**Background**

Guitar builders fit three tuning machines along each side of a headstock. Players want a tuner that moves the pitch in fine steps, stays where it is left and never needs oil. We need one for the steel strings of acoustic and electric guitars, turned by a finger button. This order is for one hand; the mirror-image hand is ordered separately.

**Goals**

- One turn of the button turns the string post 15 to 25 degrees, without stops either way. Pitch rises as the button turns anticlockwise, seen from its outer end.
- A string pulling 150 N stays at pitch when the button is let go.
- Button torque: 0.15 N m at most at that pull; with the string slack, a drag the player can set between 0.01 and 0.04 N m.
- Lost motion at the button: 10 degrees or less.
- End play of the post: 0.15 mm or less.
- Mass without mounting hardware: 32 g or less.
- Ten years without service, among sweat, dust and polish, at 0 to 50 °C. Bright silver finish.

**Constraints**

- Headstock: 13 to 16 mm thick, with a 10 mm hole whose edges are broken by 0.5 mm. Hole centres lie 15 mm from the headstock's edge and 25 mm apart.
- The builder's own bushing clamps the tuner from the front: M8 x 0.75 thread, shank 10 mm long, 6.1 mm bore, 0.8 mm washer. No wood screws; one blind hole up to 3 mm deep may be drilled for each tuner.
- Strings up to 1.5 mm thick, entering the post at least 20 mm from the headstock's back.
- Within the headstock's outline, nothing stands more than 12 mm behind the wood.
- Volume: 300,000 a year.
- Factory cost: 2.50 euros or less each.

**Design reasoning**

**What the string asks of the gear**

A 150 N string on a 6 mm post gives 150 x 3 = 450 N mm, or 0.45 N m. The gear must hold that for years and turn the post about 20 degrees per button turn. The string also pulls the post sideways. The string acts beyond the builder's bushing, which therefore takes more than the 150 N; the housing's bearing holds the post's other end.

**A button beyond the edge, a shallow case behind the wood**

| Choice | Taken | Alternative | Why it loses |
|---|---|---|---|
| Gear | worm beside the post | gears in line with the post, button at the back | behind a case as deep as this one, 9.7 mm, only 2.3 mm of the 12 mm is left to grip |
| Worm | one start | two starts | 40 degrees per turn on 18 teeth; the lead angle of 9.5 degrees lets the string drive it |
| Case | one zinc casting | brass cut from solid | every outside face needs cutting, which the cost target rules out at this volume |
| Drag | bowed spring washer | plain washers only | 10 degrees of an M2.5 screw is 0.013 mm, with no spring travel to follow wear |
| Button | cast aluminium | plated plastic | it would creep under the string's lasting load |

**A worm the string cannot turn**

The wheel has 18 teeth of module 0.5: 20 degrees per turn. The shafts are 7.5 mm apart. The wheel rolls at a radius of 4.5 mm, so the tooth force is 450 / 4.5 = 100 N. The worm rolls at 3.0 mm, where its lead angle is atan(0.5 / 6) = 4.8 degrees. Greased brass on steel, with friction of 0.1 and 20 degree flanks, has a friction angle of about 6.1 degrees. The mesh therefore locks, and does so down to a friction of about 0.08. The thread is left-handed to give the asked turning direction.

The cost target also settles the wheel's form. Its teeth are hobbed straight through, without a throat around the worm. Contact starts as a point, and the brass must bed in.

**Drag and end thrust in one stack**

The button screw draws the worm's shoulder against a bronze washer and presses the button on a spring washer, an acetal washer and the neck. The stem stops 0.5 mm short of the socket floor, so the screw can go on adjusting.

The spring washer is 0.5 mm strip with a free bow of 0.12 mm, set to 0.08 mm. Strip of 0.25 mm with a bow of 0.26 mm would lie flat at an estimated 23 N, and the drag would end at about 0.02 N m. Twice the thickness is eight times as stiff: 23 x 8 x 0.12 / 0.26 = 85 N when flat, and 28 N as set. Two faces rubbing at about 2.8 mm radius, with friction of 0.1 to 0.15, give 0.016 to 0.024 N m as set.

A tuned string pulls the worm away from the bronze washer. Its 100 N passes through the screw and button and flattens the spring. The strain is then 0.25 / 44 = 0.57%, close to what steel of 50 HRC springs back from.

**A wheel clamped tight on a post that stays free**

If the wheel screw pinched the case wall, the post would bind. The wheel therefore clamps against a shoulder on the post. The post ends 0.2 mm short of the wheel's back, so the screw bears on the wheel. The housing's bearing boss reaches into a recess in the wheel and leaves 0.1 mm of end play.

The half of the post's journal next to the wheel has 0.01 mm of play once plated; with 0.02 mm, lost motion at the button would be about 11 degrees. The other half is relieved to 0.05 mm of play, so that the post still leans on the bushing.

Flats 3.48 mm across drive the wheel. The stem has the same flats for the button.

**Through 13 to 16 mm of wood**

The collar is 9.85 mm across and 10.3 mm long, shorter than the thinnest headstock. Its thread is 7 mm deep; the bushing engages about 6.5 mm on 13 mm wood and 3.5 mm on 16 mm.

The string's torque also tries to turn the housing. A 2 mm pin, 9 mm from the post's axis, stops it: at most 450 / 9 = 50 N, or 16 MPa in shear.

The neck carries the button past the wood. A turning button clears the headstock's edge by more than 3 mm. At 21 mm wide, it leaves 4 mm to the next one.

**Where the mass goes**

The button holds about 1.5 cm³. In zinc it would weigh 10 g and the tuner 35 g, 3 g over the target. Plated plastic would save some 8 g of that. But the button sits in the string's load path: 100 N on the 12 mm² under the screw head is 8 MPa, day and night. Creep along the 13.7 mm between screw head and washer would upset the drag setting. The button is therefore cast in aluminium: 1.5 x (6.7 - 2.7) = 6 g less than in zinc, or 29 g in all. Its plating costs more and must be tested against sweat.

**Materials and processes**

| Piece | Material | Process | What it asks of the shape |
|---|---|---|---|
| Housing | zinc, chromed | die cast with two slides; bores, seats and thread cut | 1 degree of draft on the case, 0.5 on the collar, parting on the mounting face |
| Cap | brass C260, nickelled | blanked and drawn | one thickness, 0.3 mm |
| String post | 11SMnPb30 steel, nickelled | turned, milled, drilled | a waist open to a profiling tool |
| Worm wheel | brass C360 | turned, broached, hobbed | through bore, free run-out for the hob |
| Worm shaft | 11SMnPb30 steel, nickelled | worm and journals turned in one chucking | run-out grooves at both ends of the worm |
| Thrust washer | phosphor bronze | pierced and blanked | rim wider than the strip is thick |
| Friction washer | acetal | moulded | flat faces, gate on the rim |
| Spring washer | spring steel, nickelled | blanked, bowed, hardened, plated and baked straight after, or hydrogen may crack it | free bow deeper than the 0.08 mm left when set |
| Button | aluminium, chromed | die cast, socket broached | parting round the rim, drafted cores |

Bought parts are two ISO 7045 M2.5 screws with nylon locking patches: 5 mm long for the wheel, 12 mm for the button.

**Order of assembly**

1. Grease the worm, journals and washers. Put the thrust washer on the stem and push the shaft, stem first, into the open end of the barrel.
2. Add friction washer, spring washer and button. Drive the screw until the drag is right.
3. Push the post in through the collar.
4. Slide the wheel onto the post and into mesh from the open back. Tighten its screw and turn the post both ways.
5. Pack the pocket with grease and press in the cap.

**Check against the brief**

| Target | Verdict |
|---|---|
| 15 to 25 degrees per turn, no stops, direction | met: 20 degrees |
| Holds 150 N | met: the mesh alone locks down to a friction of about 0.08. At 0.05 the string drives the worm with 100 x 3 x tan(1.7°) = 9 N mm, and the washers resist with 100 x 2.8 x 0.05 = 14 N mm |
| 0.15 N m at 150 N | to be tested: mesh 0.057, washers 0.042 and journals 0.01 make about 0.11 N m; rubbing in the bushing adds to that |
| Slack drag 0.01 to 0.04 N m | to be tested: the upper limit takes 40 / (2 x 2.8 x 0.1) = 71 N, and the spring washer reaches about 85 N before it lies flat. Its travel is short: 0.01 mm of wear in the washers takes off 7 N, or 0.004 to 0.006 N m, and 0.015 mm can take the drag as set below 0.01 N m. The acetal washer also creeps, at 100 / 16 = 6 MPa under a tuned string. A test of wear and creep must show how often the player has to reset the screw; if that falls within the ten years, the spring washer needs more travel. Heat shifts the drag too: from 0 to 50 °C, 8.7 mm of zinc, 1.6 mm of acetal and 13.7 mm of aluminium outgrow the steel inside them by about 50 x (8.7 x 15 + 1.6 x 98 + 13.7 x 11) / 1,000,000 = 0.022 mm. That adds 85 x 0.022 / 0.12 = 16 N, or 0.009 to 0.013 N m, so the drag must be measured at both temperatures as well |
| Lost motion of 10 degrees | to be tested: about 9 degrees estimated with the string slack, after plating, of which 4.6 is mesh backlash. A taut string leaves only the button's 0.4 degrees. The closer half of the post's journal saves 0.01 / 1.57 x 360 = 2.3 of some 11 degrees, at the price of tighter turning and reaming; lost motion is to be measured once the teeth have bedded in |
| Post end play | 0.1 mm as drawn; not shown with tolerances: the lengths of the post's journal and its bearing may together add only 0.05 mm, which the drawings must lay down |
| 32 g | met: 29 g, and about 0.5 g of grease |
| Ten years' service and environment | to be tested |
| Bright silver finish | met on case, cap, post, button and spring washer, whose rim shows and is nickelled for that; missed at the rim of the grey acetal washer. Whether the grey rim may show is a question to the buyer |
| Headstock, spacing and bushing | met: 9.85 mm collar in a 10 mm hole, pin 2 mm deep of 3 allowed, 4 mm between buttons, 3.5 mm of thread at worst |
| String size and height | met: 2 mm hole, 23.85 mm from the wood's back |
| 12 mm behind the wood | met: 9.7 mm |
| 2.50 euros | not costed; the zinc casting, straight-hobbed wheel and blanked washers serve it, while the button's plating and the post's closer journal add to it. Pieces, tools and assembly must be priced at 300,000 a year before release |

Weak spots:

- The mesh's first contact pressure, estimated at 2.1 GPa, is well over the brass's yield. Wear after bedding in decides the life and must be measured at full string pull; if it is too fast, the wheel needs a throat, and with it another way of assembly, as it could no longer slide into mesh past the worm.
- The spring washer has little margin when flat: an estimated 1,270 MPa against 1,440. If it loses bow when held flat at 50 °C, its strip and bow must change.
- Only 0.49 mm of steel stands between each M2.5 thread and its flats; the screws' torque must be limited to suit.
- The wheel screw clamps on a narrow seat, whose pressure is still to be worked out.
- The thinnest cast wall is 0.62 mm, between cap seat and worm bore; trial castings must prove it sound.
- Close fits and grease guard the shaft exits; there is no rubber seal. If sweat or dust gets past them on test, one must be added.

The model that follows keeps the acetal washer's grey rim, which waits for the buyer's answer.

design.py (build123d, millimetres) builds the pieces and their assembly, and ends with product, the parts list, where each made piece names the folder of its shop programs. Its other words: bodies: what moves as one, the first standing still; joins: how the copies of a body hold; joints: a tree, each at 0 in the pose drawn; holds_by: the pair that keeps a setting, or hand, or load; flexible: thin and springy; couples: gears, screws, belts and cables; order: each copy with the way it comes from, and how far; show: about six seconds of the product at work; stands: false if it is held, hung or bolted down; mounted: what a wall, door or bench holds; part_of: the larger machine; yearly: how many are made in a year; spec: the ratings, loads, sizes and flows of such a product; lead: screwed in along its way.

FILE: design.py
"""Sealed guitar tuning machine, 18:1. The post lies along y, the headstock's back is y = 0, and the worm stands upright."""
from math import acos, atan, cos, degrees, pi, radians, sin, tan

from build123d import *


# Worm gear, one start, left hand, so that the pitch rises as the button turns anticlockwise
MODULE = 0.5
TEETH = 18
PRESSURE_ANGLE = 20
SHIFT = 0.5  # keeps the contact off the sharply curved foot of the wheel's flanks
BACKLASH = 0.02
WORM_PITCH_D = 5.5
WHEEL_W, WHEEL_CHAMFER = 4, 0.3
WHEEL_PITCH_D = MODULE * TEETH
WHEEL_D = WHEEL_PITCH_D + 2 * (1 + SHIFT) * MODULE
CENTRES = (WHEEL_PITCH_D + WORM_PITCH_D) / 2 + SHIFT * MODULE
WORM_ROOT_D = WORM_PITCH_D - 2.5 * MODULE
LEAD = pi * MODULE
HELIX = -degrees(atan(MODULE / (2 * CENTRES - WHEEL_PITCH_D)))  # under 5 degrees, so the string can't drive the worm
WHEEL_LEAD = pi * WHEEL_PITCH_D / tan(radians(HELIX))
GROOVE_FLOOR = LEAD / 2 - 2.5 * MODULE * tan(radians(PRESSURE_ANGLE))

# Fits, and the flatted ends that drive the wheel and take the button
PLAY, FLATS_PLAY = 0.03, 0.02  # the shafts' nickel takes up 0.01 of each
POST_PLAY, LEAN_PLAY = 0.02, 0.06  # the post's journal: close next to the wheel, relieved beyond, to lean on the bushing
END_PLAY = 0.1
DRIVE_D = 4.5
DRIVE_FLATS = 3.5
NOSE_D = 3.1  # narrower than the flats, so that each end finds its hole at any angle
NOSE_L = (DRIVE_D - PLAY - NOSE_D) / 2
CHAMFER = 0.2

# Screws, ISO 7045 M2.5, each with a nylon locking patch on its thread
SCREW_D, SCREW_PITCH = 2.5, 0.45
HEAD_D, HEAD_H = 5, 2.1
WHEEL_SCREW_L, BUTTON_SCREW_L = 5, 12
TAP_DEPTH, DRILL_DEPTH, TAP_MOUTH_D = 6, 7.5, 2.7
TAP_DRILL_D = SCREW_D - SCREW_PITCH

# Housing; its origin is on the post's axis, in the mounting face
DRAFT = 1
EDGE_R, ROOT_R, BLEND_R = 0.4, 0.3, 0.25
DRUM_R, DRUM_DEPTH = 7.6, 9.5
WORM_X, WORM_Y = -CENTRES, -4.5
BARREL_R = 4.3
NECK_R, NECK_TOP = 3.3, 15.7
COLLAR_D, COLLAR_L, COLLAR_DRAFT = 9.85, 10.3, 0.5  # plated, it enters the standard 10 mm headstock hole
# The standard tuner bushing, M8 x 0.75 x 10 with a 6.1 bore, and its 0.8 washer clamp 13 to 16 mm of wood
BUSHING_D, BUSHING_PITCH, BUSHING_DEPTH, BUSHING_MOUTH_D = 8, 0.75, 7, 8.2
COLLAR_FLOOR = 2
JOURNAL_D = 5
POCKET_D, POCKET_FLOOR, CORE_DRAFT = 11.5, -1.7, 2
BOSS_D = 6.3  # carries the post's bearing on into the wheel's recess, and is the wheel's thrust face
WORM_BORE_D, WASHER_SEAT_D, WASHER_SEAT_L, STEP_Z = 6.5, 6.3, 0.6, 7
PIN_D, PIN_L, PIN_X = 2, 2, -9  # enters the headstock and stops the housing turning

# Wheel's recess, and the lead-in to its flats
WHEEL_RECESS_D, WHEEL_RECESS, WHEEL_MOUTH_D = 6.6, 0.8, 4
WHEEL_BACK, WHEEL_SEAT = WORM_Y - WHEEL_W / 2, WORM_Y + WHEEL_W / 2 - WHEEL_RECESS
BOSS_Y = WHEEL_SEAT + END_PLAY

# Cap
CAP_SEAT_D, CAP_EDGE_R, CAP_PROUD, CAP_LEAD_IN = 12.7, 0.9, 0.2, 0.15
CAP_SEAT_DEPTH, CAP_T, CAP_TIGHT = 1.3, 0.3, 0.08  # the thin skirt gives to its seat, as a cup plug's does
CAP_D, CAP_H = CAP_SEAT_D + CAP_TIGHT, CAP_SEAT_DEPTH + CAP_PROUD

# Washers
WASHER_D = 6.5
WASHER_BORE = 4.7
FRICTION_H = 1.6
SPRING_T, SPRING_H = 0.5, 0.58  # strip, and height as set by the button screw
SPRING_FREE_BOW = 0.12  # a tuned string pulls it flat, at a strain of 0.57%, from which it springs back
SPRING_FLATS = 3.6  # they key it to the stem, and widen the two bands that bend
THRUST_D, THRUST_T = 6.2, 0.5
SPRING_BOW = SPRING_H - SPRING_T
SPRING_R = WASHER_D**2 / (8 * SPRING_BOW)

# String post; lengths from the mounting face
POST_D, WAIST_D = 6, 4.4
WAIST_FROM, WAIST_TO, RIM_TO, POST_TIP = 20.3, 27.4, 28.3, 29.5
STRING_HOLE_D, STRING_HOLE_MOUTH = 2, 3
POST_POSE = 360 / TEETH
CLAMP_GAP = 0.2  # the post ends short of the wheel's back, so that the screw clamps the wheel
POST_END = WHEEL_BACK + CLAMP_GAP
RELIEF_L, RELIEF_DEPTH, SHOULDER_R = 0.6, 0.15, 0.2
WAIST_AT = (WAIST_FROM + WAIST_TO) / 2
JOURNAL_MID = (BOSS_Y + COLLAR_FLOOR) / 2

# Button; its origin is its middle
BUTTON_W, BUTTON_H, BUTTON_T, BUTTON_END_T = 21, 15.6, 8, 2.8
RIM_CROWN = 0.3
BUTTON_SEAT = -7.9
RECESS_D = 5.2
RECESS_FLOOR = 5.8
SOCKET_DEPTH, SCREW_HOLE_D = 6.5, 2.7  # the socket is broached to size
CORE_DEPTH, SOCKET_STOCK, SOCKET_DRAFT = 9, 0.1, 1.5  # its cast hole goes on, as room for the chips
FRICTION_TOP = NECK_TOP + FRICTION_H
BUTTON_Z = FRICTION_TOP + SPRING_H - BUTTON_SEAT

# Worm shaft; heights from the post's axis
WORM_D, WORM_L, RUN_OUT_D, RUN_OUT_L = 6.4, 6.6, 4.1, 2.15
WORM_CHAMFER = 0.5
SHAFT_END = -7.3
SHOULDER_Z = STEP_Z - THRUST_T
DRAG_GAP = 0.5  # the stem ends short of the socket's floor, so that the screw sets the drag
STEM_TOP = BUTTON_Z + BUTTON_SEAT + SOCKET_DEPTH - DRAG_GAP
FLATS_FROM = FRICTION_TOP - DRAG_GAP  # the flats run on past the spring washer by as much

ON_BASE = (Align.CENTER, Align.CENTER, Align.MIN)


def slope(angle):
    return tan(radians(angle))


def flatted(d, flats):
    """A circle with two flats, which face along y."""
    with BuildSketch() as section:
        Circle(d / 2)
        Rectangle(d + 1, flats, mode=Mode.INTERSECT)
    return section.sketch


def tapped_hole():
    """An M2.5 hole from z = 0 upward, with its countersink and drill point."""
    r, core = SCREW_D / 2, TAP_DRILL_D / 2
    with BuildPart() as hole:
        with BuildSketch(Plane.XZ):
            Polygon((0, 0), (TAP_MOUTH_D / 2, 0), (r, TAP_MOUTH_D / 2 - r), (r, TAP_DEPTH), (core, TAP_DEPTH),
                    (core, DRILL_DEPTH), (0, DRILL_DEPTH + core / slope(59)), align=None)
        revolve()
    return hole.part


def housing_outside():
    """Gear case, neck, drum, collar and pin, drafted both ways from the mounting face."""
    back = WORM_Y - BARREL_R
    web_r, ring_r = DRUM_R + back * slope(DRAFT), DRUM_R - DRUM_DEPTH * slope(DRAFT)
    side = WORM_X - BARREL_R / cos(radians(DRAFT))
    with BuildPart() as body:
        # Gear case, rounded about the worm; its outer side runs straight to the mounting face
        with BuildSketch() as plan:
            Polygon((0, 0), (side + WORM_Y * slope(DRAFT), 0), (side + BARREL_R * slope(DRAFT), back), (0, back), align=None)
            fillet(plan.vertices().group_by(Axis.Y)[0].sort_by(Axis.X)[0], BARREL_R)
        extrude(amount=DRUM_R + 1, both=True)
        with BuildSketch(Plane.YZ) as elevation:
            Polygon((0, DRUM_R), (back, web_r), (back, -web_r), (0, -DRUM_R), align=None)
            fillet(elevation.vertices().group_by(Axis.X)[0].sort_by(Axis.Y)[-1], EDGE_R)
        extrude(amount=2 * WORM_X, mode=Mode.INTERSECT)
        fillet([edge for edge in body.faces().sort_by(Axis.Z)[0].edges() if max(edge.center().X, edge.center().Y) < -1], EDGE_R)
        # Neck
        with Locations(Location((WORM_X, WORM_Y, DRUM_R), 90)):
            Cylinder(BARREL_R, 1, align=(Align.CENTER, Align.CENTER, Align.MAX))
            Cone(BARREL_R, NECK_R, NECK_TOP - DRUM_R, align=ON_BASE)
        # Drum and collar
        with BuildSketch() as drum:
            Polygon((0, -DRUM_DEPTH), (ring_r, -DRUM_DEPTH), (DRUM_R, 0), (COLLAR_D / 2, 0),
                    (COLLAR_D / 2 - COLLAR_L * slope(COLLAR_DRAFT), COLLAR_L), (0, COLLAR_L), align=None)
            fillet(drum.vertices().group_by(Axis.Y)[0].sort_by(Axis.X)[-1], EDGE_R)
            fillet(drum.vertices().sort_by_distance((COLLAR_D / 2, 0))[0], ROOT_R)
            chamfer(drum.vertices().group_by(Axis.Y)[-1].sort_by(Axis.X)[-1], CHAMFER)
        revolve(axis=Axis.Y)
        fillet(body.edges().filter_by(GeomType.CIRCLE).filter_by_position(Axis.Y, back - 0.001, back + 0.001), BLEND_R)
        # Locating pin
        with BuildSketch(Plane.XZ), Locations((PIN_X, 0)):
            Circle(PIN_D / 2)
        extrude(amount=-PIN_L, taper=CORE_DRAFT)
    return body.part


def gear_pocket(boss_y=BOSS_Y):
    """The cored room for the wheel, with the thrust boss on its floor."""
    floor_r = POCKET_D / 2 - (DRUM_DEPTH + POCKET_FLOOR) * slope(CORE_DRAFT)
    boss_r = BOSS_D / 2 + (POCKET_FLOOR - boss_y) * slope(CORE_DRAFT)
    with BuildPart() as pocket:
        with BuildSketch() as section:
            Polygon((0, -DRUM_DEPTH), (POCKET_D / 2, -DRUM_DEPTH), (floor_r, POCKET_FLOOR),
                    (boss_r, POCKET_FLOOR), (BOSS_D / 2, boss_y), (0, boss_y), align=None)
            fillet(section.vertices().group_by(Axis.Y)[-1], EDGE_R)
        revolve(axis=Axis.Y)
    return pocket.part


def make_housing():
    with BuildPart() as housing:
        add(housing_outside())
        add(gear_pocket(), mode=Mode.SUBTRACT)
        # Cap seat with its lead-in, and the post's bearing
        with Locations(Plane.XZ.offset(DRUM_DEPTH)):
            CounterBoreHole(JOURNAL_D / 2, CAP_SEAT_D / 2, CAP_SEAT_DEPTH)
        chamfer(housing.faces().sort_by(Axis.Y)[0].inner_wires()[0].edges(), CAP_LEAD_IN)
        # Bushing thread and its core hole, with lead-ins for the bushing and the post
        with Locations(Plane.ZX.offset(COLLAR_L)):
            CounterBoreHole((BUSHING_D - BUSHING_PITCH) / 2, BUSHING_D / 2, BUSHING_DEPTH, COLLAR_L - COLLAR_FLOOR)
        for y, lead_in in ((COLLAR_L, (BUSHING_MOUTH_D - BUSHING_D) / 2), (COLLAR_FLOOR, CHAMFER)):
            chamfer(housing.faces().filter_by(Plane.XZ).sort_by_distance((0, y, 0))[0].inner_wires()[0].edges(), lead_in)
        # Worm bore, thrust washer's seat and the stem's bearing
        with Locations((WORM_X, WORM_Y, -DRUM_R)):
            Cylinder(WORM_BORE_D / 2, DRUM_R + STEP_Z - WASHER_SEAT_L, align=ON_BASE, mode=Mode.SUBTRACT)
            Cylinder(WASHER_SEAT_D / 2, DRUM_R + STEP_Z, align=ON_BASE, mode=Mode.SUBTRACT)
            Cylinder(DRIVE_D / 2, DRUM_R + NECK_TOP, align=ON_BASE, mode=Mode.SUBTRACT)
    return housing.part


def make_cap():
    """A shallow drawn cup, its face on z = 0."""
    with BuildPart() as cap:
        Cylinder(CAP_D / 2, CAP_H, align=ON_BASE)
        fillet(cap.edges().sort_by(Axis.Z)[0], CAP_EDGE_R)
        offset(amount=-CAP_T, openings=cap.faces().sort_by(Axis.Z)[-1])
    return cap.part


def post_drive_end():
    """(r, z) from the wheel's end to the shank: nose, wheel seat with its relief, and journal."""
    seat, journal, relieved = (DRIVE_D - PLAY) / 2, (JOURNAL_D - POST_PLAY) / 2, (JOURNAL_D - LEAN_PLAY) / 2
    return [(NOSE_D / 2, POST_END), (seat, POST_END + NOSE_L), (seat, WHEEL_SEAT - RELIEF_L),
            (seat - RELIEF_DEPTH, WHEEL_SEAT - RELIEF_L / 2), (seat - RELIEF_DEPTH, WHEEL_SEAT),
            (journal, WHEEL_SEAT), (journal, JOURNAL_MID), (relieved, JOURNAL_MID),
            (relieved, COLLAR_FLOOR), (POST_D / 2, COLLAR_FLOOR)]


def make_post():
    r = POST_D / 2
    with BuildPart() as post:
        with BuildSketch(Plane.XZ) as section:
            with BuildLine():
                Polyline((0, POST_TIP), (0, POST_END), *post_drive_end(), (r, WAIST_FROM))
                ThreePointArc((r, WAIST_FROM), (WAIST_D / 2, WAIST_AT), (r, WAIST_TO))
                Line((r, WAIST_TO), (r, RIM_TO))
                TangentArc((0, POST_TIP), (r, RIM_TO), tangent=(1, 0))
            make_face()
            fillet(section.vertices().sort_by_distance((JOURNAL_D / 2, COLLAR_FLOOR))[0], SHOULDER_R)
        revolve()
        # Flats for the wheel, and the hole for its screw
        with BuildSketch(Plane.XY.offset(WHEEL_SEAT)), GridLocations(0, DRIVE_FLATS - FLATS_PLAY + POST_D, 1, 2):
            Rectangle(POST_D, POST_D)
        extrude(amount=-WHEEL_W, mode=Mode.SUBTRACT)
        add(Pos(0, 0, POST_END) * tapped_hole(), mode=Mode.SUBTRACT)
        # String hole, countersunk from both sides
        with Locations(*[Location((0, way * WAIST_D / 2, WAIST_AT), (-way * 90, 0, 0)) for way in (1, -1)]):
            CounterSinkHole(STRING_HOLE_D / 2, STRING_HOLE_MOUTH / 2, counter_sink_angle=90)
    return post.part


def make_wheel():
    """Helical wheel, its middle on z = 0, where a tooth gap faces along x."""
    # The teeth run straight across, as in many small tuners, and bed in to the worm: the hob cuts no throat
    pitch_r, tip_r = WHEEL_PITCH_D / 2, WHEEL_D / 2
    base_r, root_r = pitch_r * cos(radians(PRESSURE_ANGLE)), pitch_r - (1.25 - SHIFT) * MODULE
    gap_w = LEAD / 2 + BACKLASH - 2 * SHIFT * MODULE * slope(PRESSURE_ANGLE)
    twist = 360 * WHEEL_W / WHEEL_LEAD

    def involute(r):
        return tan(acos(base_r / r)) - acos(base_r / r)

    def flank(r):
        a = gap_w / WHEEL_PITCH_D + involute(max(r, base_r)) - involute(pitch_r)
        return r * cos(a), r * sin(a)

    with BuildSketch() as gap:
        with BuildLine():
            curve = Spline(*[flank(base_r + i * (tip_r + 0.1 - base_r) / 4) for i in range(5)])
            Polyline(curve @ 0, flank(root_r), (flank(root_r)[0], 0))
            Line(curve @ 1, ((curve @ 1).X, 0))
            mirror(about=Plane.XZ)
        make_face()
    with BuildSketch() as section:
        Circle(tip_r)
        with PolarLocations(0, TEETH, -twist / 2):
            add(gap.sketch, mode=Mode.SUBTRACT)
    with BuildPart() as wheel:
        add(Solid.extrude_linear_with_rotation(Pos(0, 0, -WHEEL_W / 2) * section.face(), (0, 0, 0), (0, 0, WHEEL_W), twist))
        # Chamfers that lead the teeth into mesh
        with BuildSketch(Plane.XZ):
            Trapezoid(WHEEL_W + 2 * (tip_r - WHEEL_CHAMFER), tip_r + WHEEL_CHAMFER, 45, rotation=-90, align=(Align.CENTER, Align.MIN))
        revolve(mode=Mode.INTERSECT)
        # Recess, and the flatted bore with its lead-in
        with Locations((0, 0, WHEEL_W / 2 - WHEEL_RECESS)):
            Cylinder(WHEEL_RECESS_D / 2, WHEEL_RECESS, align=ON_BASE, mode=Mode.SUBTRACT)
            CounterSinkHole(NOSE_D / 2, WHEEL_MOUTH_D / 2, WHEEL_W, counter_sink_angle=90)
        extrude(flatted(DRIVE_D, DRIVE_FLATS), amount=WHEEL_W, both=True, mode=Mode.SUBTRACT)
    return wheel.part


def make_worm_shaft():
    """At z = 0 a crest of the worm faces along x."""
    stem, journal, core = (DRIVE_D - PLAY) / 2, (WORM_BORE_D - PLAY) / 2, RUN_OUT_D / 2
    run_out = WORM_L / 2 + RUN_OUT_L
    depth = (WORM_BORE_D - WORM_ROOT_D) / 2
    with BuildPart() as turn:
        with BuildSketch(Plane.XZ), Locations((WORM_ROOT_D / 2, 0)):
            Trapezoid(GROOVE_FLOOR + 2 * depth * slope(PRESSURE_ANGLE), depth, 90 - PRESSURE_ANGLE,
                      rotation=90, align=(Align.CENTER, Align.MAX))
        sweep(path=Edge.make_helix(LEAD, LEAD, WORM_ROOT_D / 2, lefthand=True), is_frenet=True)
    with BuildPart() as shaft:
        # Worm
        Cylinder(WORM_D / 2, WORM_L, rotation=(0, 0, 90))
        chamfer(shaft.edges().filter_by(GeomType.CIRCLE), WORM_CHAMFER)
        for i in range(-2, 3):
            add(Pos(0, 0, (i - 0.5) * LEAD) * turn.part, mode=Mode.SUBTRACT)
        # End journal, run-outs, thrust shoulder and stem
        with BuildSketch(Plane.XZ):
            Polygon((0, SHAFT_END), (journal - CHAMFER, SHAFT_END), (journal, SHAFT_END + CHAMFER),
                    (journal, -run_out - CHAMFER), (journal - CHAMFER, -run_out), (core, -run_out), (core, run_out),
                    (THRUST_D / 2, run_out), (THRUST_D / 2, SHOULDER_Z), (stem, SHOULDER_Z),
                    (stem, STEM_TOP - NOSE_L), (NOSE_D / 2, STEM_TOP), (0, STEM_TOP), align=None)
        revolve()
        # Flats for the button, and the hole for its screw
        with BuildSketch(Plane.XY.offset(STEM_TOP)), GridLocations(0, DRIVE_FLATS - FLATS_PLAY + WORM_D, 1, 2):
            Rectangle(WORM_D, WORM_D)
        extrude(amount=FLATS_FROM - STEM_TOP, mode=Mode.SUBTRACT)
        add(Location((0, 0, STEM_TOP), (180, 0, 0)) * tapped_hole(), mode=Mode.SUBTRACT)
    return shaft.part


def button_outside():
    """An oval with a crowned rim and two arched faces."""
    with BuildPart() as body:
        for y, crown in ((-BUTTON_T / 2 - 0.1, RIM_CROWN), (0, 0), (BUTTON_T / 2 + 0.1, RIM_CROWN)):
            with BuildSketch(Plane.XZ.offset(y)):
                Ellipse(BUTTON_W / 2 - crown, BUTTON_H / 2 - crown)
        loft()
        arch_r = BUTTON_W**2 / (4 * (BUTTON_T - BUTTON_END_T)) + (BUTTON_T - BUTTON_END_T) / 4
        for way in (1, -1):
            with Locations((0, way * (arch_r - BUTTON_T / 2))):
                Cylinder(arch_r, 2 * BUTTON_H, rotation=(0, 0, way * 90), mode=Mode.INTERSECT)
        fillet([edge for face in body.faces().filter_by(GeomType.CYLINDER) for edge in face.edges()], EDGE_R)
        # Flat seat for the spring washer
        with Locations((0, 0, BUTTON_SEAT)):
            Cylinder(WASHER_D / 2, 2, align=ON_BASE)
    return body.part


def socket_core():
    """The socket as cast: tapered, with stock for the broach."""
    mouth = flatted(DRIVE_D - 2 * SOCKET_STOCK, DRIVE_FLATS - 2 * SOCKET_STOCK)
    with BuildPart() as core:
        extrude(Pos(0, 0, BUTTON_SEAT) * mouth, amount=CORE_DEPTH, taper=SOCKET_DRAFT)
    return core.part


def button_recess():
    """The recess for the screw's head, and the hole for its shank."""
    top, floor = BUTTON_H / 2 + 1, BUTTON_SEAT + CORE_DEPTH
    with BuildPart() as recess:
        with BuildSketch(Plane.XZ):
            Polygon((0, floor), (SCREW_HOLE_D / 2, floor), (SCREW_HOLE_D / 2 + (RECESS_FLOOR - floor) * slope(CORE_DRAFT), RECESS_FLOOR),
                    (RECESS_D / 2, RECESS_FLOOR), (RECESS_D / 2 + (top - RECESS_FLOOR) * slope(CORE_DRAFT), top), (0, top), align=None)
        revolve()
    return recess.part


def make_button():
    with BuildPart() as button:
        add(button_outside())
        add([socket_core(), button_recess()], mode=Mode.SUBTRACT)
        # Parallel socket, which slides on the stem's flats
        extrude(Pos(0, 0, BUTTON_SEAT) * flatted(DRIVE_D, DRIVE_FLATS), amount=SOCKET_DEPTH, mode=Mode.SUBTRACT)
    return button.part


def make_friction_washer():
    with BuildPart() as washer:
        Cone(NECK_R, WASHER_D / 2, FRICTION_H, align=ON_BASE)
        Hole(WASHER_BORE / 2)
    return washer.part


def make_spring_washer():
    """A bowed washer as fitted: its trough slides on z = 0, along y, and its two edges turn with the button."""
    with BuildPart() as washer:
        with BuildSketch(Plane.XZ), Locations((0, SPRING_R + SPRING_T)):
            Circle(SPRING_R + SPRING_T)
            Circle(SPRING_R, mode=Mode.SUBTRACT)
        extrude(amount=WASHER_D, both=True)
        Cylinder(WASHER_D / 2, 4 * SPRING_H, mode=Mode.INTERSECT)
        extrude(flatted(WASHER_BORE, SPRING_FLATS), amount=1, both=True, mode=Mode.SUBTRACT)
    return washer.part

def make_thrust_washer():
    with BuildPart() as washer:
        Cylinder(THRUST_D / 2, THRUST_T, align=ON_BASE)
        Hole(WASHER_BORE / 2)
    return washer.part


def make_screw(length):
    """Pan head screw with a cross recess."""
    with BuildPart() as screw:
        with BuildSketch(Plane.XZ):
            with BuildLine():
                Polyline((0, HEAD_H), (0, -length), (SCREW_D / 2 - 0.3, -length), (SCREW_D / 2, 0.3 - length),
                         (SCREW_D / 2, 0), (HEAD_D / 2, 0), (HEAD_D / 2, 0.6 * HEAD_H))
                TangentArc((0, HEAD_H), (HEAD_D / 2, 0.6 * HEAD_H), tangent=(1, 0))
            make_face()
        revolve()
        for plane in (Plane.XZ, Plane.YZ):
            with BuildSketch(plane):
                Polygon((-1.5, HEAD_H), (-0.5, 0.6), (0.5, 0.6), (1.5, HEAD_H), align=None)
            extrude(amount=0.3, both=True, mode=Mode.SUBTRACT)
    return screw.part

if __name__ == "__main__":
    on_post = Pos(0, 0, DRUM_R) * Rot(0, POST_POSE, 0) * Rot(-90, 0, 0)
    on_worm = Pos(WORM_X, WORM_Y, DRUM_R)
    assembly = Compound(children=[
        Pos(0, 0, DRUM_R) * make_housing(),  # Housing-1
        on_post * Pos(0, 0, -DRUM_DEPTH - CAP_PROUD) * make_cap(),  # Cap-1
        on_post * make_post(),  # String post-1
        on_post * Pos(0, 0, WORM_Y) * make_wheel(),  # Worm wheel-1
        on_post * Location((0, 0, WHEEL_BACK), (180, 0, 0)) * make_screw(WHEEL_SCREW_L),  # Wheel screw-1
        on_worm * make_worm_shaft(),  # Worm shaft-1
        on_worm * Pos(0, 0, SHOULDER_Z) * make_thrust_washer(),  # Thrust washer-1
        on_worm * Pos(0, 0, NECK_TOP) * make_friction_washer(),  # Friction washer-1
        on_worm * Pos(0, 0, FRICTION_TOP) * make_spring_washer(),  # Spring washer-1
        on_worm * Pos(0, 0, BUTTON_Z) * make_button(),  # Button-1
        on_worm * Pos(0, 0, BUTTON_Z + RECESS_FLOOR) * make_screw(BUTTON_SCREW_L),  # Button screw-1
    ])

product = {
    "name": "Sealed guitar tuning machine",
    "yearly": 300000,
    "pieces": {
        "Housing": {"folder": "housing", "material": "zinc", "finish": "chrome"},
        "Cap": {"folder": "cap", "material": "brass C260", "finish": "nickel"},
        "String post": {"folder": "string_post", "material": "free-cutting steel 11SMnPb30", "finish": "nickel"},
        "Worm wheel": {"folder": "worm_wheel", "material": "brass C360", "finish": "brass"},
        "Worm shaft": {"folder": "worm_shaft", "material": "free-cutting steel 11SMnPb30", "finish": "nickel"},
        "Thrust washer": {"folder": "thrust_washer", "material": "phosphor bronze", "finish": "bronze"},
        "Friction washer": {"folder": "friction_washer", "material": "acetal (POM)", "finish": "#a8a8a8 plastic"},
        "Spring washer": {"folder": "spring_washer", "material": "spring steel", "finish": "nickel", "flexible": True},
        "Button": {"folder": "button", "material": "aluminium", "finish": "chrome"},
        "Wheel screw": {"bought": f"ISO7045 M{SCREW_D}x{WHEEL_SCREW_L} with nylon locking patch"},
        "Button screw": {"bought": f"ISO7045 M{SCREW_D}x{BUTTON_SCREW_L} with nylon locking patch", "finish": "chrome"},
    },
    "bodies": {
        # The two plain washers are captive on the stem but not fixed, and may creep round with it
        "case": ["Housing-1", "Cap-1", "Thrust washer-1", "Friction washer-1"],
        "worm": ["Worm shaft-1", "Spring washer-1", "Button-1", "Button screw-1"],
        "post": ["String post-1", "Worm wheel-1", "Wheel screw-1"],
    },
    "joins": [["Cap-1", "Housing-1", "press"]],
    "joints": [
        # The spring washer gives the button its drag; the self-locking worm is what holds the string
        {"name": "tune", "type": "hinge", "on": "case", "moves": "worm", "at": [WORM_X, WORM_Y, DRUM_R], "axis": [0, 0, 1],
         "holds_by": ["Spring washer-1", "Friction washer-1"]},
        # On the guitar the post has a second bearing, the mounting bushing, which is not among the pieces
        {"name": "wind", "type": "hinge", "on": "case", "moves": "post", "at": [0, 0, DRUM_R], "axis": [0, 1, 0]},
    ],
    "couples": [{"follows": "wind", "drive": "tune", "ratio": 1 / TEETH, "between": ["Worm wheel-1", "Worm shaft-1"]}],
    # Worm, journals and washers go in greased, and the pocket is packed with lithium grease before the cap
    "order": [
        {"put": ["Housing-1"]},
        {"group": "shaft", "steps": [{"put": ["Worm shaft-1"]}, {"put": ["Thrust washer-1"], "from": [0, 0, 1], "travel": 22}]},
        {"put": ["@shaft"], "from": [0, 0, -1], "travel": 36},
        {"put": ["Friction washer-1"], "from": [0, 0, 1], "travel": 14},
        {"put": ["Spring washer-1"], "from": [0, 0, 1], "travel": 12},
        {"put": ["Button-1"], "from": [0, 0, 1], "travel": 12},
        {"put": ["Button screw-1"], "from": [0, 0, 1], "travel": 15},
        {"put": ["String post-1"], "from": [0, 1, 0], "travel": 20},
        # The wheel goes on in plain view from the back; the post turns with it as its teeth slide into mesh
        {"put": ["Worm wheel-1"], "from": [0, -1, 0], "travel": 10, "lead": WHEEL_LEAD, "at": [0, 0, DRUM_R]},
        {"put": ["Wheel screw-1"], "from": [0, -1, 0], "travel": 10},
        {"put": ["Cap-1"], "from": [0, -1, 0], "travel": 5},
    ],
    "show": [{"move": {"tune": 1620}, "seconds": 4.5, "steady": True}, {"move": {"tune": 1440}, "seconds": 1.5}],
    "stands": False,
    "mounted": ["Housing-1"],
    "part_of": "guitar",
    "spec": {
        "work": [{"drive": "tune", "by": "finger", "out": "wind", "travel": 360 / TEETH, "newtons": 450}],
        # The torque of a 150 N string; its side pull goes into the mounting bushing and is not stated
        "loads": [{"joint": "wind", "newton_metres": 0.45}],
        "grams": 29,
        "mates": [["Housing-1", "M8x0.75"]],
    },
}
